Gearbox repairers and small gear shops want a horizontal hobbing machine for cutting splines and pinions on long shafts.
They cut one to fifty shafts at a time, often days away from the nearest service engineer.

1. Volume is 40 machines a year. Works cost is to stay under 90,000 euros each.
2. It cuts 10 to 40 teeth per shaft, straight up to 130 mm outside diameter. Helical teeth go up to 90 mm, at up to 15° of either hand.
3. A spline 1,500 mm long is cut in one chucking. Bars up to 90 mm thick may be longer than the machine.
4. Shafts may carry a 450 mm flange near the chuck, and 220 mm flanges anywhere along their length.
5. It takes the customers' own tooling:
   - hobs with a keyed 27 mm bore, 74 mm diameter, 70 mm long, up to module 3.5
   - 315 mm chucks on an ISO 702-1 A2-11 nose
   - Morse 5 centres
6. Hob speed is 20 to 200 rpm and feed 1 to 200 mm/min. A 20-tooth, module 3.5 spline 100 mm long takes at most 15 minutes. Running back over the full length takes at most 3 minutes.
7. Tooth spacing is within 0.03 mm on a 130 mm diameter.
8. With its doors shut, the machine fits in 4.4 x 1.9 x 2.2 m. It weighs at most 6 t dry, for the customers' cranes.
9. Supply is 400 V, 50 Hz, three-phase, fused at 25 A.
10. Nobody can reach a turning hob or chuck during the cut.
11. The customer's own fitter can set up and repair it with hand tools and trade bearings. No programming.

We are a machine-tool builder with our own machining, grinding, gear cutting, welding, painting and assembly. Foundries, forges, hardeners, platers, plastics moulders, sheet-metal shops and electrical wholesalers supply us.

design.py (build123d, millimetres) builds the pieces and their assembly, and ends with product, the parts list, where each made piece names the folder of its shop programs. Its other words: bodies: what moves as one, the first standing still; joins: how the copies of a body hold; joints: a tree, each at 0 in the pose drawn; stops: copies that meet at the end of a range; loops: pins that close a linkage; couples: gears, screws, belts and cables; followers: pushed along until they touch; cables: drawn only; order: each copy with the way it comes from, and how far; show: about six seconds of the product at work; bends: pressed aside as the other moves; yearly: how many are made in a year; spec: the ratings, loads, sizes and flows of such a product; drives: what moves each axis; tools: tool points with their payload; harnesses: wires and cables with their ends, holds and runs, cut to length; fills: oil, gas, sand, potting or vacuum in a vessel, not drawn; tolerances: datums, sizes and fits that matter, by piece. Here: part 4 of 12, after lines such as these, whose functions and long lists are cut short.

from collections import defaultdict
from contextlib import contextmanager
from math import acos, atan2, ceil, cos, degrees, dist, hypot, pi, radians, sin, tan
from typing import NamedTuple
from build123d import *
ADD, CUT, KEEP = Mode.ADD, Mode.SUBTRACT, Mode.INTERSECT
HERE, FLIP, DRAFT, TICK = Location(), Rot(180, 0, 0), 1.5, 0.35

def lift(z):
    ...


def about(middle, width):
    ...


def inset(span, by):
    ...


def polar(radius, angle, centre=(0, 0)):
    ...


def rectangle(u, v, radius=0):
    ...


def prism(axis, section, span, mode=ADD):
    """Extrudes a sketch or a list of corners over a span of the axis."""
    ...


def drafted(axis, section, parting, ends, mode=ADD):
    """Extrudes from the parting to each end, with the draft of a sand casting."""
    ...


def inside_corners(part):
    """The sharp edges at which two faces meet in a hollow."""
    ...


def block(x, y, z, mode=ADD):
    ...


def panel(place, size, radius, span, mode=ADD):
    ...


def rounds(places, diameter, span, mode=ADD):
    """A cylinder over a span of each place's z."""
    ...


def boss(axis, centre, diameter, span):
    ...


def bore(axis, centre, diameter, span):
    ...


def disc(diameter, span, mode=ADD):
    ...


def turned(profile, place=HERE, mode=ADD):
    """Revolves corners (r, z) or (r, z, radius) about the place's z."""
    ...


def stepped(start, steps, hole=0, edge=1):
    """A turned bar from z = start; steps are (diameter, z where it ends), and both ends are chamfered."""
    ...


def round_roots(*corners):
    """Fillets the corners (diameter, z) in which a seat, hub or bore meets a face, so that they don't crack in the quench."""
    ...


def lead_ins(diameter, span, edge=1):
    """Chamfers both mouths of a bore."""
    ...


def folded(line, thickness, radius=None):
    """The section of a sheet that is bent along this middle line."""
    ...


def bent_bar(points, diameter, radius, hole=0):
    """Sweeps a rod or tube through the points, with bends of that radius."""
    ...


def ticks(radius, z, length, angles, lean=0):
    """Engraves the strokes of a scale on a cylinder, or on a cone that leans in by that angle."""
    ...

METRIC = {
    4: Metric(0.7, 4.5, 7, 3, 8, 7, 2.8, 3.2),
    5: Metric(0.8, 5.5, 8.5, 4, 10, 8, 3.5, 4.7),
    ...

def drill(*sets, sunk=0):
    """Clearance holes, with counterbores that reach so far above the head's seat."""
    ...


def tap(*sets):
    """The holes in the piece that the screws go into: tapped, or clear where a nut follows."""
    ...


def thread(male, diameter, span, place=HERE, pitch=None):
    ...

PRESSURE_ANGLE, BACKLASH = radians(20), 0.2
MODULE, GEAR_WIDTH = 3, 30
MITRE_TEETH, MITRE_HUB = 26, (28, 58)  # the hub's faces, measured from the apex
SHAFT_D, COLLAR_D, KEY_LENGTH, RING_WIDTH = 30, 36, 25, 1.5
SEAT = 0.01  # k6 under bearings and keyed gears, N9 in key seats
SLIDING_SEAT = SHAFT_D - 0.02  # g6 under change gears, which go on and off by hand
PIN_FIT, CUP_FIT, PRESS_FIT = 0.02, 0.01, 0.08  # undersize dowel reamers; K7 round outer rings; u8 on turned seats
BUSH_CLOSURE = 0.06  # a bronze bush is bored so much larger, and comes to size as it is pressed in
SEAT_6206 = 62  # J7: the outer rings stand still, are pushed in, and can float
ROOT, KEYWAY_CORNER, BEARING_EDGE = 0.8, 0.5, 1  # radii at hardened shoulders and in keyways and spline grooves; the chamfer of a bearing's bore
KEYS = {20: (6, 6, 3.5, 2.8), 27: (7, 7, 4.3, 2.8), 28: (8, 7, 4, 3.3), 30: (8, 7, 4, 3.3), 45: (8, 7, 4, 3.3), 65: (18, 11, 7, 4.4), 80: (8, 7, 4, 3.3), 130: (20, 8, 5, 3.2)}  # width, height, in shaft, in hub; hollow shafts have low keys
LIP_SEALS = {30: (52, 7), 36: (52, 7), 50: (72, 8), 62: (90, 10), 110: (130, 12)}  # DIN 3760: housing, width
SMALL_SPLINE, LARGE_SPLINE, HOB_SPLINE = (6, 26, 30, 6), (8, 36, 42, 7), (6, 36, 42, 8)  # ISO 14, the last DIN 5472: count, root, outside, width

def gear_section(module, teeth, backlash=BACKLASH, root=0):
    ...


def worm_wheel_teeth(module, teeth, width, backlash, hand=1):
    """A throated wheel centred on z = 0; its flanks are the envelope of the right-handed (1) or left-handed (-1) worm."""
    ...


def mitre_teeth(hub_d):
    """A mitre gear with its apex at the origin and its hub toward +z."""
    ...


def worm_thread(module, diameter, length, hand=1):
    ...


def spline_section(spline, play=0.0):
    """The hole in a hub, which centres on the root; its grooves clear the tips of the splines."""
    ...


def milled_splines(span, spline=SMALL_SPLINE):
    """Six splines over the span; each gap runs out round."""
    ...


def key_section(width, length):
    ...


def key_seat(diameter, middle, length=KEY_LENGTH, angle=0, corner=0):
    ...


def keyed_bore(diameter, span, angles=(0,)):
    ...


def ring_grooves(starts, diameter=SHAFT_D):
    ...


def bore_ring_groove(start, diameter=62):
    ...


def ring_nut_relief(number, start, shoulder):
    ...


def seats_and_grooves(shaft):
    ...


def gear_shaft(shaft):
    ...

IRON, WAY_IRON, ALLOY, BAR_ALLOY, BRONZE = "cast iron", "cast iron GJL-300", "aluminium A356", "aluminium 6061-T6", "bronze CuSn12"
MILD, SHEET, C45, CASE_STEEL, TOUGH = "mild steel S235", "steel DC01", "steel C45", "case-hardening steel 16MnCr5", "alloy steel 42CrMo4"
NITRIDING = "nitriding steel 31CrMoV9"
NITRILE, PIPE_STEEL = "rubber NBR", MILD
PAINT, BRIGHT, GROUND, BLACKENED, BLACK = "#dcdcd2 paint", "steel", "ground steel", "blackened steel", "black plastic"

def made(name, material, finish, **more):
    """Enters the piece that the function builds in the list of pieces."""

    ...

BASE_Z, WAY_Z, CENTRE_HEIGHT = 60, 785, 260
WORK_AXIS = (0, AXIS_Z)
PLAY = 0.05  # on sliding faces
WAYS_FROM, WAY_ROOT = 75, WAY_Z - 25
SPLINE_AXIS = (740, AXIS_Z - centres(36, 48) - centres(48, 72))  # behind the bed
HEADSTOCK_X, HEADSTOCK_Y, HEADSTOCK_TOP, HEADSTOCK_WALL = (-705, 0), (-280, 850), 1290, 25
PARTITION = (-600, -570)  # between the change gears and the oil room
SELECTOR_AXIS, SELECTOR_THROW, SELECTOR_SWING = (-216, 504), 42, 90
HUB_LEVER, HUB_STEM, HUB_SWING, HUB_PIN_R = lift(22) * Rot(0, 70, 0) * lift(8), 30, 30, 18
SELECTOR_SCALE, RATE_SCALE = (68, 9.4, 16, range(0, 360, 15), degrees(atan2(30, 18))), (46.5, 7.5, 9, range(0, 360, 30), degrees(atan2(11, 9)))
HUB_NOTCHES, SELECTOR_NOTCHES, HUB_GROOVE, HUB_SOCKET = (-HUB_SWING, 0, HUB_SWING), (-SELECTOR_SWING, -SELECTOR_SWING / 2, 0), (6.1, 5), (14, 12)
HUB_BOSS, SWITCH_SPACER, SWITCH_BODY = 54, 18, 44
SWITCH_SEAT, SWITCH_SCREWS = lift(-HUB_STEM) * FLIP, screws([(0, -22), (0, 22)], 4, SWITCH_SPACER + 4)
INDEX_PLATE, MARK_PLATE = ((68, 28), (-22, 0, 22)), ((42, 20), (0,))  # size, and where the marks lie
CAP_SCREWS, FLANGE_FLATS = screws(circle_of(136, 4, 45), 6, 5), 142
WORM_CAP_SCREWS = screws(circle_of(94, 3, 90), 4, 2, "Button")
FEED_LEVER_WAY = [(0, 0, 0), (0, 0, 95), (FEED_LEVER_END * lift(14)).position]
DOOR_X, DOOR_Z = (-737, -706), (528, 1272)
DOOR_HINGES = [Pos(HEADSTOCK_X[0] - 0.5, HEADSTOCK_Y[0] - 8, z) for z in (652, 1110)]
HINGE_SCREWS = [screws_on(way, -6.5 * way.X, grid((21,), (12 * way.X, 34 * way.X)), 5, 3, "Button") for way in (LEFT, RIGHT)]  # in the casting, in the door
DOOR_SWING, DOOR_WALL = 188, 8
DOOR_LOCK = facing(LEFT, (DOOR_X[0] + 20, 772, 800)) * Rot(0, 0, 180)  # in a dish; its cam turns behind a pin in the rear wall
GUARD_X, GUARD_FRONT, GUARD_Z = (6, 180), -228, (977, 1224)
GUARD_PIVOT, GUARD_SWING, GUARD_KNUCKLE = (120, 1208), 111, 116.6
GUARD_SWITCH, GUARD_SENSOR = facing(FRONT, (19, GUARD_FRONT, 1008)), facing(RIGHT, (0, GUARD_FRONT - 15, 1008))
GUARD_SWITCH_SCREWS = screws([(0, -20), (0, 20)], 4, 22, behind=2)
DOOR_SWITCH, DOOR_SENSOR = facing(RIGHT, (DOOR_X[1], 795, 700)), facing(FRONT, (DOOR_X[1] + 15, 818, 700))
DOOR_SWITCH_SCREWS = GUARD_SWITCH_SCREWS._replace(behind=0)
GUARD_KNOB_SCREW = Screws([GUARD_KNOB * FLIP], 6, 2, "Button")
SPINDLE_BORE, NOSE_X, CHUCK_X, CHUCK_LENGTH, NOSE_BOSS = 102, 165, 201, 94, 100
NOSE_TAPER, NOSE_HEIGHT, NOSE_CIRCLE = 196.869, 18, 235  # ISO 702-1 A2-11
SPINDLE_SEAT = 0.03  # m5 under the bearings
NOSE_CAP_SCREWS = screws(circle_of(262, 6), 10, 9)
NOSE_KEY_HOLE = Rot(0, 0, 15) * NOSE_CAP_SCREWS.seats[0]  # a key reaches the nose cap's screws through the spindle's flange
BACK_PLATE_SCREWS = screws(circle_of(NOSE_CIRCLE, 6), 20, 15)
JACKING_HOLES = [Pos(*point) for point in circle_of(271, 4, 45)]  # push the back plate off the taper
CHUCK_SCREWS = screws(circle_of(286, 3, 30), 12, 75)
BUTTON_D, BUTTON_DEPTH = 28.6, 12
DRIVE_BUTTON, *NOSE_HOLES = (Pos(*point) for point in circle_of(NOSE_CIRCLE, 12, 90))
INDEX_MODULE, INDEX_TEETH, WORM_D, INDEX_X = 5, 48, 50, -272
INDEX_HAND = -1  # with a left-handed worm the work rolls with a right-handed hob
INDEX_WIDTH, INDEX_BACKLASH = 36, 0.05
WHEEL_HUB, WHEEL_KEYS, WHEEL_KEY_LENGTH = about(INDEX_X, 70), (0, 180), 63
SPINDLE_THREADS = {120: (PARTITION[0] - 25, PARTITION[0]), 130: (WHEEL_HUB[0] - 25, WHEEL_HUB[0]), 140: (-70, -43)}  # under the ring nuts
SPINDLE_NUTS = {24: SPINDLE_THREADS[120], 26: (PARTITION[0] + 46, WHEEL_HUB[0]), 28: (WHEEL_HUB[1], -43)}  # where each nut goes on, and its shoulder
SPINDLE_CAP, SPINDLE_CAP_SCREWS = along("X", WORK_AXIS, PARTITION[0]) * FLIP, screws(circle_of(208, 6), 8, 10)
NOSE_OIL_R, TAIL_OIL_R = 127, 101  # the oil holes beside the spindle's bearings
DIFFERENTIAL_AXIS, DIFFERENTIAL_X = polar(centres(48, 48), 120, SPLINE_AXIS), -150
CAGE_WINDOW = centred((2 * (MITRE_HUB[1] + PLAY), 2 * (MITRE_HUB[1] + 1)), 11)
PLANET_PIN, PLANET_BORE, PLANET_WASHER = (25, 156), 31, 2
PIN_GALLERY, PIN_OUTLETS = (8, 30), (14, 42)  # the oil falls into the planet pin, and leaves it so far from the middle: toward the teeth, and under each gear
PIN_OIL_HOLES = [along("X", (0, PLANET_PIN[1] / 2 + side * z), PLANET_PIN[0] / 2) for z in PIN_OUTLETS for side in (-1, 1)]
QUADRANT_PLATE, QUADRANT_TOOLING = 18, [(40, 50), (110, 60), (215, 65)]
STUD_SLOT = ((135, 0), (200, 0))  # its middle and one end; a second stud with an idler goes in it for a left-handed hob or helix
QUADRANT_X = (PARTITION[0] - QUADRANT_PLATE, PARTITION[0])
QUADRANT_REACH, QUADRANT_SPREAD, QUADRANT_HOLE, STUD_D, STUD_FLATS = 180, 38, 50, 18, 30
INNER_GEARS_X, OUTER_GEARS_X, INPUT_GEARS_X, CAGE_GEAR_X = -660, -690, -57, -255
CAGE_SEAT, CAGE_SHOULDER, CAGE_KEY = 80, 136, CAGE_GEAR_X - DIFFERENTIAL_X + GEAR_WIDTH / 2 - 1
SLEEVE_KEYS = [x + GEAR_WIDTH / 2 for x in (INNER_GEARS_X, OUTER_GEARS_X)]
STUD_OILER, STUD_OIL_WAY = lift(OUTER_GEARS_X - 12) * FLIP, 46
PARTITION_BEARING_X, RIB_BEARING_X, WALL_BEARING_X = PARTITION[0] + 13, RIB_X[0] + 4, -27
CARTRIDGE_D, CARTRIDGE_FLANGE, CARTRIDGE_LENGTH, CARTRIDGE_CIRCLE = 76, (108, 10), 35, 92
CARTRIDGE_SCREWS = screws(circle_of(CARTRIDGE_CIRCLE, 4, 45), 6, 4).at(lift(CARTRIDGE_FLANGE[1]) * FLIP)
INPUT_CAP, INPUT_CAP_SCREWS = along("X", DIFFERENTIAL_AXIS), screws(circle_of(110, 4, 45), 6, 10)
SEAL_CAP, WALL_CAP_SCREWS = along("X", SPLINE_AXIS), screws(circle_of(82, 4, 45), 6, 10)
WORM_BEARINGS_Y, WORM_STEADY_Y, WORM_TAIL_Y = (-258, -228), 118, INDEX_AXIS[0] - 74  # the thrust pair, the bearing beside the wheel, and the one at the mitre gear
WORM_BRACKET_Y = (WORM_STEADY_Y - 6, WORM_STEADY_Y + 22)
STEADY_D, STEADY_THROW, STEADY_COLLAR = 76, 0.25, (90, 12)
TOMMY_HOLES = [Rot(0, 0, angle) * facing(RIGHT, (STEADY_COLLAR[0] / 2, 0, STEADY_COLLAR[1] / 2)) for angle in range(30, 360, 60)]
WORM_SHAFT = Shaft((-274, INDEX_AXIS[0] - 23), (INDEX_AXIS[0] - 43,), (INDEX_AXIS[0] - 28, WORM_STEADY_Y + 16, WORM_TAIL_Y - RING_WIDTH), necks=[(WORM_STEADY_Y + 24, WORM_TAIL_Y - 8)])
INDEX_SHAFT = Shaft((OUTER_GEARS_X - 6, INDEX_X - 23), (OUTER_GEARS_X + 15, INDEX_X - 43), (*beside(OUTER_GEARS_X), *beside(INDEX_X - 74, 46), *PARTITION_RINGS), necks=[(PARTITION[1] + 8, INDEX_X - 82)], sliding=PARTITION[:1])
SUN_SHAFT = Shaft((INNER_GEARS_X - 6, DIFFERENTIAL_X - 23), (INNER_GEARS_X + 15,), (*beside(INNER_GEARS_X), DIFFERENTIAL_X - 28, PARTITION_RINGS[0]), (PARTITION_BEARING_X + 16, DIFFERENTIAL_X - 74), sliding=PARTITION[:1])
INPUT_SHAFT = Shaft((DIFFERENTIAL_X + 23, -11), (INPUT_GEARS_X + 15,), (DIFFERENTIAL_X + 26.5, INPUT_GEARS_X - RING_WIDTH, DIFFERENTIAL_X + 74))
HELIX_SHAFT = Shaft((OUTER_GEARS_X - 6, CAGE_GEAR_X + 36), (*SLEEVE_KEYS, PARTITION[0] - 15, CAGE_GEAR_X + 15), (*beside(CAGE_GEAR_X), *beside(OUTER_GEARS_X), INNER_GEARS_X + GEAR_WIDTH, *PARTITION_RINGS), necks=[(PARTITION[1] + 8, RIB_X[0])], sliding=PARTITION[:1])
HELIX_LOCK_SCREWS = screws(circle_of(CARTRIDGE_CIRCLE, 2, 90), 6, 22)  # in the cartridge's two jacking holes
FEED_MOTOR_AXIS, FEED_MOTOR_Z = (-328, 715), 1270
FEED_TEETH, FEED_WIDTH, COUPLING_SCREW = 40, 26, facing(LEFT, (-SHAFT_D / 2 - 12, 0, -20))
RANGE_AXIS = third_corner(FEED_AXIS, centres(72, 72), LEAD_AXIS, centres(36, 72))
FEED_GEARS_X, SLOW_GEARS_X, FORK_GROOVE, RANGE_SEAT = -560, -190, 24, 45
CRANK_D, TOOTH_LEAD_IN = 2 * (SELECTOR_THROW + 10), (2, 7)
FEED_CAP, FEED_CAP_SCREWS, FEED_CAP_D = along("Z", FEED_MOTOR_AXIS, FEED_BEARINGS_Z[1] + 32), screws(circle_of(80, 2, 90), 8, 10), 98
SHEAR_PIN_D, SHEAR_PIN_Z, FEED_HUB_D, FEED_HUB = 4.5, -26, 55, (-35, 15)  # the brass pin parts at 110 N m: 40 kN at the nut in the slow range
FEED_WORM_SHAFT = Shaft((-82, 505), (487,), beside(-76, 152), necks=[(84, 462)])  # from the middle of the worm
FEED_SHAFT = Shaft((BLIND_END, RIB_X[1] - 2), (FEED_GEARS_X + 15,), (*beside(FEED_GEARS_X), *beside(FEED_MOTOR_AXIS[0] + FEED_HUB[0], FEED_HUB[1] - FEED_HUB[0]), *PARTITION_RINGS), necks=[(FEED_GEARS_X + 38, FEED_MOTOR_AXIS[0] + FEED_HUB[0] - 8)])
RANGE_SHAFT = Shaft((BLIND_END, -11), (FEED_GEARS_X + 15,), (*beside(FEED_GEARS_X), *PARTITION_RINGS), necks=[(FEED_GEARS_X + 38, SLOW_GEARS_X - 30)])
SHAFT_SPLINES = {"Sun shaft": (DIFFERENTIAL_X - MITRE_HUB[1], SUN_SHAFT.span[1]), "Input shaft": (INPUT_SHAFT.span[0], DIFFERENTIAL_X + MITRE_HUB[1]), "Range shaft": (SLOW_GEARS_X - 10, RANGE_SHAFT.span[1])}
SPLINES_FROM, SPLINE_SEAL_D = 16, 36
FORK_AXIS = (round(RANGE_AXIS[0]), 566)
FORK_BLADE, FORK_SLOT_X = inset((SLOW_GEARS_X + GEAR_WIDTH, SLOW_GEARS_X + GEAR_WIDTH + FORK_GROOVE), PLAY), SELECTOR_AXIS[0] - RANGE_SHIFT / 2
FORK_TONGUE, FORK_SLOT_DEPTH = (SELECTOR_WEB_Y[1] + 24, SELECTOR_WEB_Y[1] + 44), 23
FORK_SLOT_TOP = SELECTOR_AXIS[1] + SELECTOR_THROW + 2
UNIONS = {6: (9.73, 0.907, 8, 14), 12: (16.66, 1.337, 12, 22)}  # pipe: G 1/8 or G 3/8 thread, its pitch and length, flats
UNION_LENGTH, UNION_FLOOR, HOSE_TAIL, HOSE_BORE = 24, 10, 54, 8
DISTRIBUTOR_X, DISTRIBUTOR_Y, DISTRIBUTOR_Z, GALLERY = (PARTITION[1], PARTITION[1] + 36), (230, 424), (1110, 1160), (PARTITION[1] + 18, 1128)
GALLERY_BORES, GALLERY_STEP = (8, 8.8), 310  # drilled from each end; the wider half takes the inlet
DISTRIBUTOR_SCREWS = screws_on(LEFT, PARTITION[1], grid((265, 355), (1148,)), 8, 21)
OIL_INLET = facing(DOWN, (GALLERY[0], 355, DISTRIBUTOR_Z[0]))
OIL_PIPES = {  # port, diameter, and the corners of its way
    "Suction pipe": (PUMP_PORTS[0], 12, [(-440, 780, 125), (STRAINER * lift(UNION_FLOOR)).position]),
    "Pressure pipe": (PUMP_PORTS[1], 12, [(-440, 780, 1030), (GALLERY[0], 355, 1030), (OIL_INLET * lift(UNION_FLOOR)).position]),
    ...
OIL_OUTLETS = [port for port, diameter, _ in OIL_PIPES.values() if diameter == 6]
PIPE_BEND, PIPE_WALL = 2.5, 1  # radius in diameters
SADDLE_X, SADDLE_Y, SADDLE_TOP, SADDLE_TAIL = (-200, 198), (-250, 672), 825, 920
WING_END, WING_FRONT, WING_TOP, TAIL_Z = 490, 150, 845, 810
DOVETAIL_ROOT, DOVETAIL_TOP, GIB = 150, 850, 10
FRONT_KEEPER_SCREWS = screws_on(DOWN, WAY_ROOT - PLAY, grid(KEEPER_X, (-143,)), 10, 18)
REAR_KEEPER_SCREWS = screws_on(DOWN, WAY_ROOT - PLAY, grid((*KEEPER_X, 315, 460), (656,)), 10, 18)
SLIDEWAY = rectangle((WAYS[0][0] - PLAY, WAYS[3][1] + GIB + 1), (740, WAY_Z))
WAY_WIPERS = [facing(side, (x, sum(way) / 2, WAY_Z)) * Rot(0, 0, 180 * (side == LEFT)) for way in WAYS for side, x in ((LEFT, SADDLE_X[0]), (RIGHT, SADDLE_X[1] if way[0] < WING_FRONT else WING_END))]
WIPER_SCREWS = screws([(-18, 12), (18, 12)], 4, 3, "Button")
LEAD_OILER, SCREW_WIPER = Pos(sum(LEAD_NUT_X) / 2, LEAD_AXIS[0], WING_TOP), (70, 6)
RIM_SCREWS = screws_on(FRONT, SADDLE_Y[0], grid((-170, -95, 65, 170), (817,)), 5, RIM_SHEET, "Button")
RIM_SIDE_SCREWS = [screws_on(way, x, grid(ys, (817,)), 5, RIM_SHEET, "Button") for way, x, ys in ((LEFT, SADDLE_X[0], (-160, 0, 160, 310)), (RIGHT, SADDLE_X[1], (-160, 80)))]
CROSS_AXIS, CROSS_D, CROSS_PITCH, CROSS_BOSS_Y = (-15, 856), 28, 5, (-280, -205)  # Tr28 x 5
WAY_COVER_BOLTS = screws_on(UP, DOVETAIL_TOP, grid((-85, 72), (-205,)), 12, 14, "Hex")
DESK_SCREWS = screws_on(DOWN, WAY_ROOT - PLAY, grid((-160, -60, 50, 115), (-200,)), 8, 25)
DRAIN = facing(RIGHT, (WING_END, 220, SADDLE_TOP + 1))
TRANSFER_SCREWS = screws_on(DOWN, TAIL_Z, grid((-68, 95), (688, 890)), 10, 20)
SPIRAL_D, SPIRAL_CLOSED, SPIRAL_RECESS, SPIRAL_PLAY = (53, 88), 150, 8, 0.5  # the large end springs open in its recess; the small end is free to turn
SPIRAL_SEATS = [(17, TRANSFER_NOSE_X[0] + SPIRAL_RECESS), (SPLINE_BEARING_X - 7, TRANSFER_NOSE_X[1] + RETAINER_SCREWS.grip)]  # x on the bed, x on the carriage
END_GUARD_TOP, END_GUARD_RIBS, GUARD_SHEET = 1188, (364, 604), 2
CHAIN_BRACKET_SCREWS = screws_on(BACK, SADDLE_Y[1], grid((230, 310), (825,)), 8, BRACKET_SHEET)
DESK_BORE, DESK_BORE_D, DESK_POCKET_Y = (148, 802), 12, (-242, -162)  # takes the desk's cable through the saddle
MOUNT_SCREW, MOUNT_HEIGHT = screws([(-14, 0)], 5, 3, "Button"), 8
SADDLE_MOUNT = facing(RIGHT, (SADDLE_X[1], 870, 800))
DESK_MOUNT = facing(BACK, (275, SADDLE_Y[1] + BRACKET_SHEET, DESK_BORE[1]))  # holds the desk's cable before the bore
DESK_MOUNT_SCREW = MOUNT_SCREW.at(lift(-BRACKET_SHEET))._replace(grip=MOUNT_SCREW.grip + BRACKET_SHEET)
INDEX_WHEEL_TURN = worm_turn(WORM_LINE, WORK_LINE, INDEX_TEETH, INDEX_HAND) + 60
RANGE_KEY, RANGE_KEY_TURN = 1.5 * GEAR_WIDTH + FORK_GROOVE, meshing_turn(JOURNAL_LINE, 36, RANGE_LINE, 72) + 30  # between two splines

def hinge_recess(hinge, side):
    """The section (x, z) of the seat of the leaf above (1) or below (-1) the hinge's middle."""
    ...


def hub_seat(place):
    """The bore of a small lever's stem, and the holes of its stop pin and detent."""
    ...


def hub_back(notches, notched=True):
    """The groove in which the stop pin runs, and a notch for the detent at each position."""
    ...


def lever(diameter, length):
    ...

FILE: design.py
@made("Feed lever", TOUGH, BRIGHT, threads=[thread(True, 10, (0, 12))])
def make_feed_lever():
    with BuildPart() as bar:
        bent_bar(FEED_LEVER_WAY, 10, 25)
    return bar.part


def small_hub(profile, notched=True):
    socket, deep = HUB_SOCKET
    with BuildPart() as hub:
        turned([(0, deep), (socket / 2, deep), (socket / 2, 0), *profile, (4, profile[-1][1]), (0, profile[-1][1] - 2.4)])
        hub_back(HUB_NOTCHES, notched)
        rounds([HUB_LEVER], 10, (-5, 22), CUT)
        rounds([HUB_LEVER], 12, (22, 45), CUT)
    return hub.part


@made("Hub stem", C45, BRIGHT)
def make_hub_stem():
    with BuildPart() as stem:
        stepped(-HUB_STEM - 14, [(20 - PLAY, 0), (HUB_SOCKET[0] + 0.04, HUB_SOCKET[1] - 1)])
        ring_grooves([-HUB_STEM - 1.25], 20)
        block((-11, 11), about(0, 3), (-HUB_STEM - 14, -HUB_STEM - 8), CUT)  # takes the switch's blade
    return stem.part


@made("Lever hub", C45, "#6b6867 steel", threads=[thread(False, 10, (0, 12), HUB_LEVER)])
def make_lever_hub():
    return small_hub([(26, 0), (26, 14), (20, 42, 2)])


@made("Rate dial", C45, BRIGHT, threads=[thread(False, 10, (0, 12), HUB_LEVER)])
def make_rate_dial():
    with BuildPart() as dial:
        add(small_hub([(52, 0), (52, 3), (41, 12), (38, 12), (25, 50, 2)], notched=False))  # stepless: the plunger only rubs on its back
        ticks(*RATE_SCALE)
    return dial.part


@made("Hub ring", C45, BLACKENED)
def make_hub_ring():
    with BuildPart() as ring:
        turned([(26 - PRESS_FIT / 2, 1), (42, 1), (42, 7), (36, 13), (26 - PRESS_FIT / 2, 13)])
    return ring.part


def flatted_flange(diameter):
    turned([(0, 0), (diameter / 2, 0), (diameter / 2, 12, 2), (0, 12)])
    block(about(0, diameter), about(0, FLANGE_FLATS), (0, 12), KEEP)
    drill(CAP_SCREWS, sunk=8)


@made("Dial flange", C45, "#4a4841 steel")
def make_dial_flange():
    with BuildPart() as flange:
        flatted_flange(154)
        stepped(12 - HUB_STEM, [(HUB_BOSS + 2 - PLAY, 2)])
        hub_seat(lift(12))
        tap(SWITCH_SCREWS.at(lift(12) * SWITCH_SEAT))
    return flange.part


@made("Switch spacer", "aluminium 6061-T6", "aluminium")
def make_switch_spacer():
    with BuildPart() as spacer:
        stepped(0, [(HUB_BOSS, SWITCH_SPACER)], hole=28, edge=0.5)
        drill(SWITCH_SCREWS)
    return spacer.part


@made("Bearing cartridge", IRON, BRIGHT)
def make_bearing_cartridge():
    shoulder = PARTITION_BEARING_X - PARTITION[0]
    with BuildPart() as cartridge:
        stepped(0, [CARTRIDGE_FLANGE, (CARTRIDGE_D - 0.02, CARTRIDGE_LENGTH)], hole=LIP_SEALS[SHAFT_D][0])
        turned([(0, shoulder), (SEAT_6206 / 2, shoulder), (SEAT_6206 / 2, CARTRIDGE_LENGTH - 1), (32, CARTRIDGE_LENGTH), (0, CARTRIDGE_LENGTH)], mode=CUT)
        lead_ins(LIP_SEALS[SHAFT_D][0], [0], 0.5)
        bore_ring_groove(shoulder + BEARINGS["6206"].width)
        drill(CARTRIDGE_SCREWS, sunk=7)
        rounds(HELIX_LOCK_SCREWS.seats, HELIX_LOCK_SCREWS.size, (0, CARTRIDGE_FLANGE[1]), CUT)
    return cartridge.part


def wall_cap(diameter, spigot, start, fixing):
    stepped(start, [(spigot - 0.03, 0), (diameter, fixing.grip)])
    disc(52, (start, 2), CUT)
    drill(fixing)


@made("Bearing cap", IRON, PAINT)
def make_bearing_cap():
    with BuildPart() as cap:
        wall_cap(100, SEAT_6206, WALL_BEARING_X + 16, WALL_CAP_SCREWS)
    return cap.part


@made("Seal cap", IRON, PAINT)
def make_seal_cap():
    floor, start = SPIRAL_SEATS[0][0], WALL_BEARING_X + 16
    with BuildPart() as cap:
        stepped(start, [(SEAT_6206 - 0.03, 0), (104, floor + SPIRAL_RECESS)], hole=LIP_SEALS[SPLINE_SEAL_D][0])
        lead_ins(LIP_SEALS[SPLINE_SEAL_D][0], (start, floor), 0.5)
        disc(SPIRAL_D[1], (floor, floor + SPIRAL_RECESS), CUT)
        drill(WALL_CAP_SCREWS, sunk=15)
    return cap.part


@made("Input bearing cap", IRON, PAINT)
def make_input_bearing_cap():
    with BuildPart() as cap:
        wall_cap(128, 90, WALL_BEARING_X + 1, INPUT_CAP_SCREWS)
        disc(SEAT_6206, (WALL_BEARING_X, WALL_BEARING_X + 16), CUT)
        lead_ins(SEAT_6206, [WALL_BEARING_X + 1])
    return cap.part


@made("Worm bearing sleeve", IRON, PAINT)
def make_worm_bearing_sleeve():
    outer, inner = (HEADSTOCK_Y[0] - y for y in WORM_BEARINGS_Y)
    seat, cup = SEAT_6206 / 2, BEARINGS["30206"].width
    with BuildPart() as sleeve:
        flatted_flange(162)
        stepped(inner - 20, [(80 - PLAY, 2)])
        turned([(0, inner - 20), (seat, inner - 20), (seat, inner), (27, inner), (27, outer - cup), (seat, outer - cup), (seat, 12), (0, 12)], mode=CUT)
        lead_ins(2 * seat, (inner - 20, 12))
        tap(WORM_CAP_SCREWS.at(lift(12)))
    return sleeve.part


@made("Worm eccentric", C45, BRIGHT)
def make_worm_eccentric():
    span = (WORM_BRACKET_Y[0] - WORM_BRACKET_Y[1], STEADY_COLLAR[1])
    with BuildPart() as eccentric:
        stepped(span[0], [(STEADY_D - 0.02, 0), STEADY_COLLAR])
        bore("Z", (STEADY_THROW, 0), SEAT_6206, span)
        rounds(TOMMY_HOLES, 6, (-8, 0), CUT)
    return eccentric.part


@made("Worm cap", IRON, PAINT)
def make_worm_cap():
    with BuildPart() as cap:
        turned([(28, 0), (56, 0), (56, 6, 1), (36, 6, 2), (35, 32, 4), (0, 32), (0, 24), (28, 24)])
        drill(WORM_CAP_SCREWS, sunk=4)
    return cap.part


def marked_plate(size, marks):
    with BuildPart() as plate:
        panel(HERE, size, 2, (0, 1))
        for u in marks:
            block(about(u, 1), about(0, size[1] / 2), (0.7, 1), CUT)
    return plate.part


@made("Index plate", "aluminium 5052-H32", "#a9a6a2 aluminium")
def make_index_plate():
    return marked_plate(*INDEX_PLATE)


@made("Mark plate", "aluminium 5052-H32", "#3a3833 aluminium")
def make_mark_plate():
    return marked_plate(*MARK_PLATE)


def door_casting():
    (outer, inner), (low, high), wall = DOOR_X, DOOR_Z, DOOR_WALL
    with BuildPart() as door:
        prism("Y", [(inner, low), (inner, high), (inner - 12, high), (outer, high - 65, 90), (outer, low, 8)], HEADSTOCK_Y)
        prism("Y", [(inner, low + wall), (inner, high - wall), (inner - 5, high - wall), (outer + wall, high - 67, 82), (outer + wall, low + wall, 4)], (HEADSTOCK_Y[0] + 26, HEADSTOCK_Y[1] - wall), CUT)
        bore("X", WORK_AXIS, 110, DOOR_X)  # long work passes through
        panel(DOOR_SWITCH, (22, 60), 8, (outer + wall - inner, 0))
        rounds([DOOR_LOCK], 70 + 2 * wall, (-wall, 20))
        rounds([DOOR_LOCK], 70, (0, 20), CUT)
    return door.part

@made("Change gear door", ALLOY, PAINT)
def make_change_gear_door():
    with BuildPart() as door:
        add(door_casting())
        for hinge in DOOR_HINGES:
            prism("Y", hinge_recess(hinge, 1), about(hinge.position.Y, 68), CUT)
        rounds([DOOR_LOCK], 22.5, (-DOOR_WALL, 0), CUT)
        tap(HINGE_SCREWS[1].at(*DOOR_HINGES), DOOR_SWITCH_SCREWS.at(DOOR_SWITCH))
    return door.part


@made("Chuck guard", SHEET, PAINT)
def make_chuck_guard():
    front, top = GUARD_FRONT + GUARD_SHEET / 2, GUARD_Z[1] - GUARD_SHEET / 2
    with BuildPart() as guard:
        prism("X", folded([(front, GUARD_Z[0]), (front, top), (GUARD_PIVOT[0] + 14, top)], GUARD_SHEET), GUARD_X)
        drill(GUARD_KNOB_SCREW)
        tap(GUARD_SWITCH_SCREWS.at(GUARD_SWITCH))
    return guard.part


@made("Guard knuckle", MILD, PAINT)
def make_guard_knuckle():
    with BuildPart() as knuckle:
        block((-14, 14), (-14, 14), (PLAY, GUARD_KNUCKLE))
        disc(16, (0, GUARD_KNUCKLE), CUT)
    return knuckle.part


@made("Friction washer", "rubber PU", "black rubber")
def make_friction_washer():  # squeezed 0.5 by the pivot's head
    return plain_ring(16.2, 26, (0, 4))


# ---- Oil circuit
@made("Oil distributor", "aluminium 6061-T6", "aluminium")
def make_oil_distributor():
    with BuildPart() as body:
        block(DISTRIBUTOR_X, DISTRIBUTOR_Y, DISTRIBUTOR_Z)
        for diameter, end in zip(GALLERY_BORES, DISTRIBUTOR_Y):
            bore("Y", GALLERY, diameter, (end, GALLERY_STEP))
        for ports, pipe in ((OIL_OUTLETS, 6), ([OIL_INLET], 12)):
            size, pitch, length, _ = UNIONS[pipe]
            rounds(ports, size, (-length - 2, 0), CUT)
            rounds(ports, round(size - pitch, 1) - 0.02, (-18, 0), CUT)
        tap(DISTRIBUTOR_SCREWS)
    return body.part


def pipe_way(name):
    port, _, corners = OIL_PIPES[name]
    return [(port * lift(UNION_FLOOR)).position, *map(Vector, corners)]


def oil_pipe(name):
    diameter = OIL_PIPES[name][1]
    with BuildPart() as pipe:
        bent_bar(pipe_way(name), diameter, PIPE_BEND * diameter, diameter - 2 * PIPE_WALL)
    return pipe.part


@made("Suction pipe", PIPE_STEEL, "zinc steel")
def make_suction_pipe():
    return oil_pipe("Suction pipe")


@made("Pressure pipe", PIPE_STEEL, "zinc steel")
def make_pressure_pipe():
    return oil_pipe("Pressure pipe")


@made("Window pipe", PIPE_STEEL, "zinc steel")
def make_window_pipe():
    return oil_pipe("Window pipe")


@made("Feed gear pipe", PIPE_STEEL, "zinc steel")
def make_feed_gear_pipe():
    return oil_pipe("Feed gear pipe")


@made("Feed worm pipe", PIPE_STEEL, "zinc steel")
def make_feed_worm_pipe():
    return oil_pipe("Feed worm pipe")


@made("Differential pipe", PIPE_STEEL, "zinc steel")
def make_differential_pipe():
    return oil_pipe("Differential pipe")


@made("Range gear pipe", PIPE_STEEL, "zinc steel")
def make_range_gear_pipe():
    return oil_pipe("Range gear pipe")


@made("Index worm pipe", PIPE_STEEL, "zinc steel")
def make_index_worm_pipe():
    return oil_pipe("Index worm pipe")


@made("Rear bearing pipe", PIPE_STEEL, "zinc steel")
def make_rear_bearing_pipe():
    return oil_pipe("Rear bearing pipe")


@made("Front bearing pipe", PIPE_STEEL, "zinc steel")
def make_front_bearing_pipe():
    return oil_pipe("Front bearing pipe")


@made("Input gear pipe", PIPE_STEEL, "zinc steel")
def make_input_gear_pipe():
    return oil_pipe("Input gear pipe")


@made("Mitre pipe", PIPE_STEEL, "zinc steel")
def make_mitre_pipe():
    return oil_pipe("Mitre pipe")


# ---- Work spindle
@made("Work spindle", NITRIDING, BLACKENED, threads=[thread(False, 20, (NOSE_X - 40, NOSE_X), hole) for hole in NOSE_HOLES] + [thread(True, d, span, pitch=2) for d, span in SPINDLE_THREADS.items()])
def make_work_spindle():
    with BuildPart() as spindle:
        steps = [(110, SPINDLE_THREADS[120][0]), (120, PARTITION[0]), (120 + SPINDLE_SEAT, PARTITION[0] + 46), (126, SPINDLE_THREADS[130][0]), (130, WHEEL_HUB[0]), (130 + SEAT, WHEEL_HUB[1])]
        steps += [(137, SPINDLE_THREADS[140][0]), (140, SPINDLE_THREADS[140][1]), (140 + SPINDLE_SEAT, 44), (150 + SPINDLE_SEAT, NOSE_BOSS), (170, NOSE_X - 40), (280, NOSE_X)]
        stepped(DOOR_X[0] + 14, steps, hole=SPINDLE_BORE)
        turned([(SPINDLE_BORE / 2, NOSE_X), (NOSE_TAPER / 2, NOSE_X), (NOSE_TAPER / 2 - NOSE_HEIGHT / 8, NOSE_X + NOSE_HEIGHT), (SPINDLE_BORE / 2, NOSE_X + NOSE_HEIGHT)])
        round_roots((140 + SPINDLE_SEAT, 44), (150 + SPINDLE_SEAT, NOSE_BOSS), (170, NOSE_X - 40), (NOSE_TAPER, NOSE_X))
        rounds(NOSE_HOLES, 20, (NOSE_X - 40, NOSE_X), CUT)  # A2-11 nose
        rounds([NOSE_KEY_HOLE], 10, (NOSE_X - 40, NOSE_X), CUT)
        rounds([DRIVE_BUTTON], BUTTON_D, (NOSE_X - BUTTON_DEPTH, NOSE_X), CUT)
        for angle in WHEEL_KEYS:
            key_seat(130, INDEX_X, WHEEL_KEY_LENGTH, INDEX_WHEEL_TURN + angle)
        for number, ends in SPINDLE_NUTS.items():
            ring_nut_relief(number, *ends)
    return spindle.part


@made("Drive button", C45, BLACKENED)
def make_drive_button():
    return lever(BUTTON_D + PRESS_FIT, 20)


def oil_groove(ends):  # joins an oil hole to the bearing
    prism("Z", Pos(0, sum(ends) / 2) * key_section(10, abs(ends[1] - ends[0]) + 10), (0, 4), CUT)


@made("Nose cap", C45, BLACKENED)
def make_nose_cap():
    with BuildPart() as cap:
        turned([(85.3, 2), (104, 2), (104, 0), (145, 0), (145, 20, 2), (85.3, 20)])
        for z in (6, 13):  # labyrinth
            turned(rectangle((85, 88), (z, z + 3)), mode=CUT)
        for side in (1, -1):
            oil_groove((side * 98, side * NOSE_OIL_R))
        drill(NOSE_CAP_SCREWS, sunk=11)
    return cap.part


@made("Spindle cap", IRON, PAINT)
def make_spindle_cap():
    seal, width = LIP_SEALS[110]
    with BuildPart() as cap:
        turned([(84, 0), (116, 0), (116, 10, 1), (92, 10, 2), (91, 29 + width, 3), (seal / 2 + 0.5, 29 + width), (seal / 2, 28 + width), (seal / 2, 29), (60, 29), (60, 26), (84, 26)])
        oil_groove((80, TAIL_OIL_R))
        drill(SPINDLE_CAP_SCREWS)
    return cap.part


@made("Chuck back plate", C45, BRIGHT)
def make_chuck_back_plate():
    face = CHUCK_X - NOSE_X
    with BuildPart() as plate:
        stepped(0, [(315, face), (260 - PLAY, face + 4.5)], hole=SPINDLE_BORE + 1)
        turned([(0, 0), (NOSE_TAPER / 2, 0), (NOSE_TAPER / 2 - 20 / 8, 20), (0, 20)], mode=CUT)  # A2-11 chuck
        lead_ins(NOSE_TAPER - 0.5, [0], 1.25)
        turned(rectangle((156, 158), (14, 17)), mode=CUT)
        rounds([DRIVE_BUTTON], 29.5, (0, 10), CUT)
        rounds(JACKING_HOLES, 8, (0, face), CUT)
        drill(BACK_PLATE_SCREWS, sunk=26)
        tap(CHUCK_SCREWS.at(lift(face)))
    return plate.part


@made("Index wheel", BRONZE, "bronze")
def make_index_wheel():
    with BuildPart() as wheel:
        worm_wheel_teeth(INDEX_MODULE, INDEX_TEETH, INDEX_WIDTH, INDEX_BACKLASH, INDEX_HAND)
        stepped(-35, [(175, 35)])
        keyed_bore(130, (-35, 35), WHEEL_KEYS)
        lead_ins(130, (-35, 35))
    return wheel.part


@made("Index worm", NITRIDING, GROUND, threads=[thread(True, SHAFT_D, (WORM_SHAFT.span[0], WORM_BEARINGS_Y[0]), pitch=1.5)])
def make_index_worm():
    with BuildPart() as worm:
        stepped(WORM_SHAFT.span[0], [(SHAFT_D, WORM_BEARINGS_Y[0]), (SHAFT_D + SEAT, WORM_BEARINGS_Y[1] + BEARINGS["30206"].width), (COLLAR_D, -45), (WORM_D + 2 * INDEX_MODULE, 45), (COLLAR_D, WORM_STEADY_Y), (SHAFT_D + SEAT, WORM_SHAFT.span[1])])
        round_roots((COLLAR_D, -45), (COLLAR_D, 45))
        seats_and_grooves(WORM_SHAFT)
        ring_nut_relief(6, WORM_SHAFT.span[0], WORM_BEARINGS_Y[0])
        worm_thread(INDEX_MODULE, WORM_D, 90, INDEX_HAND)
    return worm.part


# ---- Gears and shafts
def spur_gear(teeth, splined=False):
    with BuildPart() as gear:
        prism("Z", gear_section(MODULE, teeth), (2, GEAR_WIDTH - 2))
        disc(40, (0, GEAR_WIDTH))
        round_roots((40, 2), (40, GEAR_WIDTH - 2))
        if splined:
            prism("Z", spline_section(SMALL_SPLINE), (0, GEAR_WIDTH), CUT)
        else:
            keyed_bore(SHAFT_D, (0, GEAR_WIDTH))
            lead_ins(SHAFT_D, (0, GEAR_WIDTH), 0.5)
    return gear.part


@made("Gear 36", CASE_STEEL, BRIGHT)
def make_gear_36():
    return spur_gear(36)


@made("Gear 48", CASE_STEEL, BRIGHT)
def make_gear_48():
    return spur_gear(48)


@made("Splined gear", CASE_STEEL, BRIGHT)
def make_splined_gear():
    return spur_gear(48, splined=True)


@made("Gear 60", CASE_STEEL, BRIGHT)
def make_gear_60():
    return spur_gear(60)


@made("Gear 72", CASE_STEEL, BRIGHT)
def make_gear_72():
    return spur_gear(72)


@made("Mitre gear", CASE_STEEL, BRIGHT)
def make_mitre_gear():
    with BuildPart() as gear:
        mitre_teeth(44)
        keyed_bore(SHAFT_D, MITRE_HUB)
    return gear.part


@made("Sun gear", CASE_STEEL, BRIGHT)
def make_sun_gear():
    with BuildPart() as gear:
        mitre_teeth(44)
        prism("Z", spline_section(SMALL_SPLINE), MITRE_HUB, CUT)
    return gear.part


@made("Planet gear", CASE_STEEL, BRIGHT)
def make_planet_gear():
    with BuildPart() as gear:
        mitre_teeth(44)
        disc(PLANET_BORE, MITRE_HUB, CUT)
        disc(46, (MITRE_HUB[1] - PLANET_WASHER, MITRE_HUB[1]), CUT)
    return gear.part


def oil_recess(diameter, middle, width=5):
    disc(diameter + 2, about(middle, width), CUT)


@made("Planet bush", BRONZE, "bronze")
def make_planet_bush():
    """Its flange takes the planet's thrust against the cage, and its neck keeps the two planets apart."""
    with BuildPart() as part:
        stepped(PLAY, [(PLANET_BORE - 0.4, MITRE_HUB[0]), (PLANET_BORE + PRESS_FIT, MITRE_HUB[1] - PLANET_WASHER), (44, MITRE_HUB[1])], hole=PLANET_PIN[0] + BUSH_CLOSURE, edge=0.5)
        for z in PIN_OUTLETS:
            oil_recess(PLANET_PIN[0], z)
        bore("X", (0, PIN_OUTLETS[0]), 2, about(0, PLANET_BORE))
    return part.part


def plain_shaft(shaft, splines=None):
    with BuildPart() as part:
        gear_shaft(shaft)
        if splines:
            milled_splines(splines)
    return part.part


@made("Index shaft", C45, GROUND)
def make_index_shaft():
    return plain_shaft(INDEX_SHAFT)


@made("Sun shaft", C45, GROUND)
def make_sun_shaft():
    return plain_shaft(SUN_SHAFT, SHAFT_SPLINES["Sun shaft"])


@made("Input shaft", C45, GROUND)
def make_input_shaft():
    return plain_shaft(INPUT_SHAFT, SHAFT_SPLINES["Input shaft"])


@made("Helix shaft", C45, GROUND)
def make_helix_shaft():
    return plain_shaft(HELIX_SHAFT)


@made("Feed shaft", C45, GROUND)
def make_feed_shaft():
    with BuildPart() as shaft:
        gear_shaft(FEED_SHAFT)
        bore("X", (0, FEED_MOTOR_AXIS[0] + SHEAR_PIN_Z), SHEAR_PIN_D - PIN_FIT, about(0, COLLAR_D))
    return shaft.part


@made("Range shaft", TOUGH, GROUND)
def make_range_shaft():
    return plain_shaft(RANGE_SHAFT, SHAFT_SPLINES["Range shaft"])


@made("Differential cage", "ductile iron", BRIGHT)
def make_differential_cage():
    with BuildPart() as cage:
        stepped(-150, [(CAGE_SEAT - PLAY, CAGE_GEAR_X - DIFFERENTIAL_X), (CAGE_SEAT + 0.04, -75), (CAGE_SHOULDER, -62), (160, 75)])
        prism("Y", CAGE_WINDOW, (-80, 80), CUT)
        disc(SEAT_6206, (-150, 75), CUT)
        key_seat(CAGE_SEAT, CAGE_KEY)
        bore("X", (0, 0), 25 - PLAY - 0.03, (-80, 80))
    return cage.part


@made("Cage gear", CASE_STEEL, BRIGHT)
def make_cage_gear():
    with BuildPart() as gear:
        prism("Z", gear_section(MODULE, 72), (2, GEAR_WIDTH - 2))
        disc(105, (-2 + PLAY, GEAR_WIDTH))
        round_roots((105, 2), (105, GEAR_WIDTH - 2))
        keyed_bore(CAGE_SEAT, (-2, GEAR_WIDTH))
    return gear.part


@made("Planet pin", CASE_STEEL, GROUND)
def make_planet_pin():
    (diameter, length), (gallery, floor) = PLANET_PIN, PIN_GALLERY
    with BuildPart() as part:
        stepped(0, [(diameter - PLAY, length)])
        turned([(0, floor), (gallery / 2, floor), (gallery / 2, length - 4), (gallery / 2 + 4, length), (0, length)], mode=CUT)
        rounds(PIN_OIL_HOLES, 3, (-diameter, 0), CUT)
    return part.part


def bush(inside, outside, length, edge=0):
    """With an edge, it clears fillets of that radius inside and outside."""
    with BuildPart() as part:
        stepped(0, [(outside, length)], hole=inside, edge=edge or 0.5)
        if edge:
            lead_ins(inside, (0, length), edge)
    return part.part


@made("Cage bush", BRONZE, "bronze")
def make_cage_bush():
    return bush(CAGE_SEAT + BUSH_CLOSURE, 90 + PRESS_FIT, 43)


@made("Helix lock", C45, BLACKENED)
def make_helix_lock():
    """Holds the differential for straight teeth; for a helix, change gears from the lead screw take its place."""
    with BuildPart() as lock:
        stepped(0, [(CARTRIDGE_FLANGE[0], GEAR_WIDTH)])
        keyed_bore(SHAFT_D, (0, GEAR_WIDTH))
        drill(HELIX_LOCK_SCREWS, sunk=8)
    return lock.part


def quadrant(hand):
    """It swings about z; the stud's slot lies along x, and the clamp bolt's to that hand of it."""
    with BuildSketch() as slots:
        SlotCenterPoint(*STUD_SLOT, METRIC[16].clear)
        SlotArc(Edge.make_three_point_arc(*[polar(QUADRANT_REACH, hand * (QUADRANT_SPREAD + step)) for step in (12, 0, -8)]), METRIC[16].clear)
        Circle(QUADRANT_HOLE / 2)
    with BuildSketch() as nut_room:
        SlotCenterPoint(*STUD_SLOT, METRIC[16].flats + 0.5)
    with BuildPart() as plate:
        prism("Z", [(*polar(reach, hand * angle), radius) for reach, angle, radius in ((125, 208, 54), (265, 58, 25), (280, 30, 120), (245, -10, 25))][::-hand], QUADRANT_X)
        prism("Z", slots.sketch, QUADRANT_X, CUT)
        prism("Z", nut_room.sketch, (PARTITION[0] - 10, PARTITION[0]), CUT)
        rounds([Pos(x, hand * y) for x, y in QUADRANT_TOOLING], METRIC[6].clear, QUADRANT_X, CUT)
    return plate.part


@made("Quadrant", MILD, BLACKENED)
def make_quadrant():
    return quadrant(-1)


@made("Helix quadrant", MILD, BLACKENED)
def make_helix_quadrant():
    return quadrant(1)


@made("Quadrant pivot", C45, BLACKENED)
def make_quadrant_pivot():
    with BuildPart() as pivot:
        stepped(QUADRANT_X[0], [(QUADRANT_HOLE + 0.06, PARTITION[0]), (LIP_SEALS[SHAFT_D][0] - PLAY, PARTITION[0] + 3)], hole=40, edge=0.5)
    return pivot.part


@made("Change gear stud", CASE_STEEL, GROUND, threads=[thread(True, 16, (PARTITION[0] - 13, PARTITION[0] - 1))])
def make_change_gear_stud():
    with BuildPart() as stud:
        stepped(OUTER_GEARS_X - 12, [(STUD_D - PLAY, INNER_GEARS_X + 34 + PLAY), (34, QUADRANT_X[0]), (16, PARTITION[0] - 1)])
        round_roots((STUD_D - PLAY, INNER_GEARS_X + 34 + PLAY), (16, QUADRANT_X[0]))
        ring_grooves([OUTER_GEARS_X - 6.25], STUD_D)
        oil_ways([STUD_OILER], STUD_OIL_WAY)
        turned([(0, -10), (4, -10), (0, -12.4)], STUD_OILER, CUT)  # the drill's point
        bore("X", (0, INNER_GEARS_X), 3, about(0, STUD_D))
        block(about(0, STUD_FLATS), about(0, 40), (OUTER_GEARS_X - 12, PARTITION[0]), KEEP)
    return stud.part


@made("Change gear sleeve", BRONZE, "bronze")
def make_change_gear_sleeve():
    with BuildPart() as sleeve:
        stepped(OUTER_GEARS_X - 5, [(SLIDING_SEAT, INNER_GEARS_X + GEAR_WIDTH), (40, INNER_GEARS_X + 34)], hole=STUD_D, edge=0.5)
        lead_ins(STUD_D, (OUTER_GEARS_X - 5, INNER_GEARS_X + 34), ROOT)
        for x in SLEEVE_KEYS:
            key_seat(SHAFT_D, x)
        ring_grooves([OUTER_GEARS_X - RING_WIDTH])
    return sleeve.part


@made("Feed worm", NITRIDING, GROUND)
def make_feed_worm():
    with BuildPart() as worm:
        stepped(FEED_WORM_SHAFT.span[0], [(SHAFT_D + SEAT, -60), (COLLAR_D, -30), (WORM_D + 2 * MODULE, 30), (COLLAR_D, 60), (SHAFT_D + SEAT, FEED_WORM_SHAFT.span[1])])
        round_roots((COLLAR_D, -30), (COLLAR_D, 30))
        seats_and_grooves(FEED_WORM_SHAFT)
        worm_thread(MODULE, WORM_D, 60)
    return worm.part


@made("Feed worm cap", C45, BLACKENED)
def make_feed_worm_cap():
    """Bears all round on the upper bearing's outer ring, and takes the worm's upward thrust."""
    with BuildPart() as cap:
        stepped(-16, [(SEAT_6206 - PLAY, 0), (FEED_CAP_D, FEED_CAP_SCREWS.grip)], hole=52)
        block(about(0, 63), about(0, FEED_CAP_D), (-16, FEED_CAP_SCREWS.grip), KEEP)
        drill(FEED_CAP_SCREWS)
    return cap.part


@made("Feed wheel", BRONZE, "bronze")
def make_feed_wheel():
    with BuildPart() as wheel:
        worm_wheel_teeth(MODULE, FEED_TEETH, FEED_WIDTH, BACKLASH)
        disc(FEED_HUB_D, FEED_HUB)
        disc(SHAFT_D + 0.03, FEED_HUB, CUT)
        bore("X", (0, SHEAR_PIN_Z), SHEAR_PIN_D - PIN_FIT, about(0, FEED_HUB_D))
    return wheel.part


@made("Shear pin", "brass C360", "brass")
def make_shear_pin():
    with BuildPart() as shear_pin:
        stepped(0, [(SHEAR_PIN_D, FEED_HUB_D)], edge=0.5)
    return shear_pin.part


@made("Feed coupling", C45, BLACKENED)
def make_feed_coupling():
    with BuildPart() as coupling:
        stepped(-40, [(56, 58)])
        keyed_bore(SHAFT_D, (-40, 0))
        keyed_bore(28, (0, 58))
        rounds([COUPLING_SCREW], 8, (-14, 2), CUT)
        block((0, SHAFT_D / 2 + KEYS[SHAFT_D][3]), about(0, 8), (0, 58), CUT)
    return coupling.part


def tooth_lead_in(teeth, end, way):
    """What is turned off the ends of teeth that slide that way into mesh, as corners (r, z)."""
    (long, deep), tip = TOOTH_LEAD_IN, MODULE * (teeth + 2) / 2 + 1
    return [(tip - deep, end), (tip, end), (tip, end - way * long)]


@made("Range gear", CASE_STEEL, BRIGHT)
def make_range_gear():
    length = 2 * GEAR_WIDTH + FORK_GROOVE
    with BuildPart() as cluster:
        prism("Z", gear_section(MODULE, 36), (2, GEAR_WIDTH))
        turned(tooth_lead_in(36, 2, -1), mode=CUT)
        stepped(0, [(50, length - GEAR_WIDTH), (RANGE_SEAT + 0.06, length)], edge=0.5)
        round_roots((50, 2), (50, GEAR_WIDTH), (RANGE_SEAT + 0.06, length - GEAR_WIDTH))
        prism("Z", spline_section(SMALL_SPLINE), (0, length), CUT)
        key_seat(RANGE_SEAT, RANGE_KEY, angle=RANGE_KEY_TURN, corner=KEYWAY_CORNER)
    return cluster.part


@made("Range wheel", CASE_STEEL, BRIGHT)
def make_range_wheel():
    """Keyed and shrunk onto the range gear's sleeve."""
    with BuildPart() as wheel:
        prism("Z", gear_section(MODULE, 72), (0, GEAR_WIDTH - 2))
        turned(tooth_lead_in(72, GEAR_WIDTH - 2, 1), mode=CUT)
        keyed_bore(RANGE_SEAT, (0, GEAR_WIDTH))
        lead_ins(RANGE_SEAT, (0, GEAR_WIDTH - 2))
    return wheel.part


def fork_casting(stock=0):
    (y, z), (front, parting) = FORK_AXIS, FORK_TONGUE
    tongue, stem, (low, high) = about(FORK_SLOT_X, 48), inset(FORK_BLADE, 4), about(z, 36)
    side = [(tongue[0], SELECTOR_AXIS[1], 3), (tongue[1], SELECTOR_AXIS[1], 3), (tongue[1], low, 8), (stem[1], low, 3)]
    side += [(stem[1], RANGE_AXIS[1] - 35), (stem[0], RANGE_AXIS[1] - 35), (stem[0], high, 6), (tongue[0], high, 3)]
    with BuildPart() as fork:
        drafted("Y", side, parting, (front, y + 18))
        drafted("Y", rectangle(inset(FORK_BLADE, -1.5 - stock), (RANGE_AXIS[1] - 42, RANGE_AXIS[1]), 1), parting, (y - 40, y + 40))
        fillet(inside_corners(fork.part), 3)
    return fork.part


@made("Range fork", IRON, BRIGHT)
def make_range_fork():
    with BuildPart() as fork:
        add(fork_casting())
        for face, way in zip(FORK_BLADE, (-1, 1)):
            block((face, face + 3 * way), about(FORK_AXIS[0], 90), about(RANGE_AXIS[1], 90), CUT)
        bore("X", RANGE_AXIS, 52, FORK_BLADE)
        slot = (FORK_TONGUE[0], FORK_TONGUE[0] + FORK_SLOT_DEPTH)
        block(about(FORK_SLOT_X, 10 + PLAY), slot, (SELECTOR_AXIS[1], FORK_SLOT_TOP), CUT)
        bore("Y", (FORK_SLOT_X, FORK_SLOT_TOP), 10 + PLAY, slot)
        bore("X", FORK_AXIS, 20.1, (FORK_SLOT_X - 25, FORK_BLADE[1]))
    return fork.part


@made("Fork rod", C45, GROUND)
def make_fork_rod():
    return lever(20.035, -10 - PARTITION[0])


# ======================================================================================================================
# Carriage
# ======================================================================================================================
def dovetail(left, right, low=SADDLE_TOP, high=DOVETAIL_TOP):
    """A 60 degree dovetail between flanks that start at those x on the saddle's top."""
    def spread(x, z):
        return x + (1 if x > 0 else -1) * (z - SADDLE_TOP) * tan(pi / 6), z

    return [spread(left, low), spread(right, low), spread(right, high), spread(left, high)]


def column_slideway(stock=0):
    """The dovetail with room for the gib, relieved in both corners."""
    *foot, (right, top), (left, _) = dovetail(-DOVETAIL_ROOT - PLAY, DOVETAIL_ROOT + GIB + 0.5)
    return [*foot, (right, top), (right, top + 3), (right - 5, top + 3), (right - 5, top - stock), (left + 5, top - stock), (left + 5, top + 3), (left, top + 3), (left, top)]


def oil_ways(oilers, depth):
    """The seats of ball oilers, and the holes that go on from them."""
    rounds(oilers, 8, (-10, 0), CUT)
    rounds(oilers, 5, (-depth, 0), CUT)


def oil_ports(pipe, ports, depth):
    """G 1/8 or G 3/8 ports."""
    rounds(ports, UNIONS[pipe][0], (-depth, 0), CUT)


def saddle_screws():
    return FRONT_KEEPER_SCREWS, REAR_KEEPER_SCREWS, RIM_SCREWS, *RIM_SIDE_SCREWS, WAY_COVER_BOLTS, DESK_SCREWS, TRANSFER_SCREWS, CHAIN_BRACKET_SCREWS, DESK_MOUNT_SCREW.at(DESK_MOUNT), WIPER_SCREWS.at(*WAY_WIPERS), MOUNT_SCREW.at(SADDLE_MOUNT)


def beside_dovetail():
    """What is cut away to the left and right of the saddle's dovetail."""
    return [dovetail(side * DOVETAIL_ROOT, side * (DOVETAIL_ROOT + 24), high=DOVETAIL_TOP + 5) for side in (-1, 1)]

def saddle_casting():
    (left, right), (front, back) = SADDLE_X, SADDLE_Y
    with BuildPart() as saddle:
        prism("Z", [(left, front, 4), (right, front, 4), (right, back), (left, back)], (WAY_ROOT - PLAY, SADDLE_TOP))
        prism("Z", [(right, WING_FRONT), (WING_END, WING_FRONT, 12), (WING_END, back), (right, back)], (WAY_ROOT - PLAY, WING_TOP))
        prism("Z", rectangle((right - 15, WING_END - 45), (WING_FRONT + 18, back - 20), 15), (SADDLE_TOP + 4, WING_TOP), CUT)  # drip pan
        rounds([LEAD_OILER], 24, (SADDLE_TOP - WING_TOP, 0))
        prism("Z", rectangle((WING_END - 75, WING_END - 45), about(DRAIN.position.Y, 40), 6), (DRAIN.position.Z - 10, WING_TOP), CUT)  # its well
        block((left, WING_END), inset((SLIDEWAY[0][0], SLIDEWAY[1][0]), 4), (740, WAY_Z - 4), CUT)
        block(SADDLE_X, (back, SADDLE_TAIL), (768, SADDLE_TOP))
        block(inset(SADDLE_X, 30), (back, SADDLE_TAIL), (768, TAIL_Z), CUT)
        bore("X", SPLINE_AXIS, SPIRAL_D[1] + 12, SADDLE_X)
        block(about(0, 2 * DOVETAIL_ROOT + 36), (front + 15, SADDLE_TAIL), (SADDLE_TOP, DOVETAIL_TOP))
        block(about(CROSS_AXIS[0], 76), (front + 15, SADDLE_TAIL), (SADDLE_TOP + 3, DOVETAIL_TOP), CUT)
        prism("Z", rectangle(about(DESK_BORE[0], 24), DESK_POCKET_Y, 4), (740, DESK_BORE[1] + 12), CUT)
        boss("Y", CROSS_AXIS, 60, CROSS_BOSS_Y)
        block(about(CROSS_AXIS[0], 56), (front, CROSS_BOSS_Y[1]), (SADDLE_TOP, CROSS_AXIS[1]))
    return saddle.part
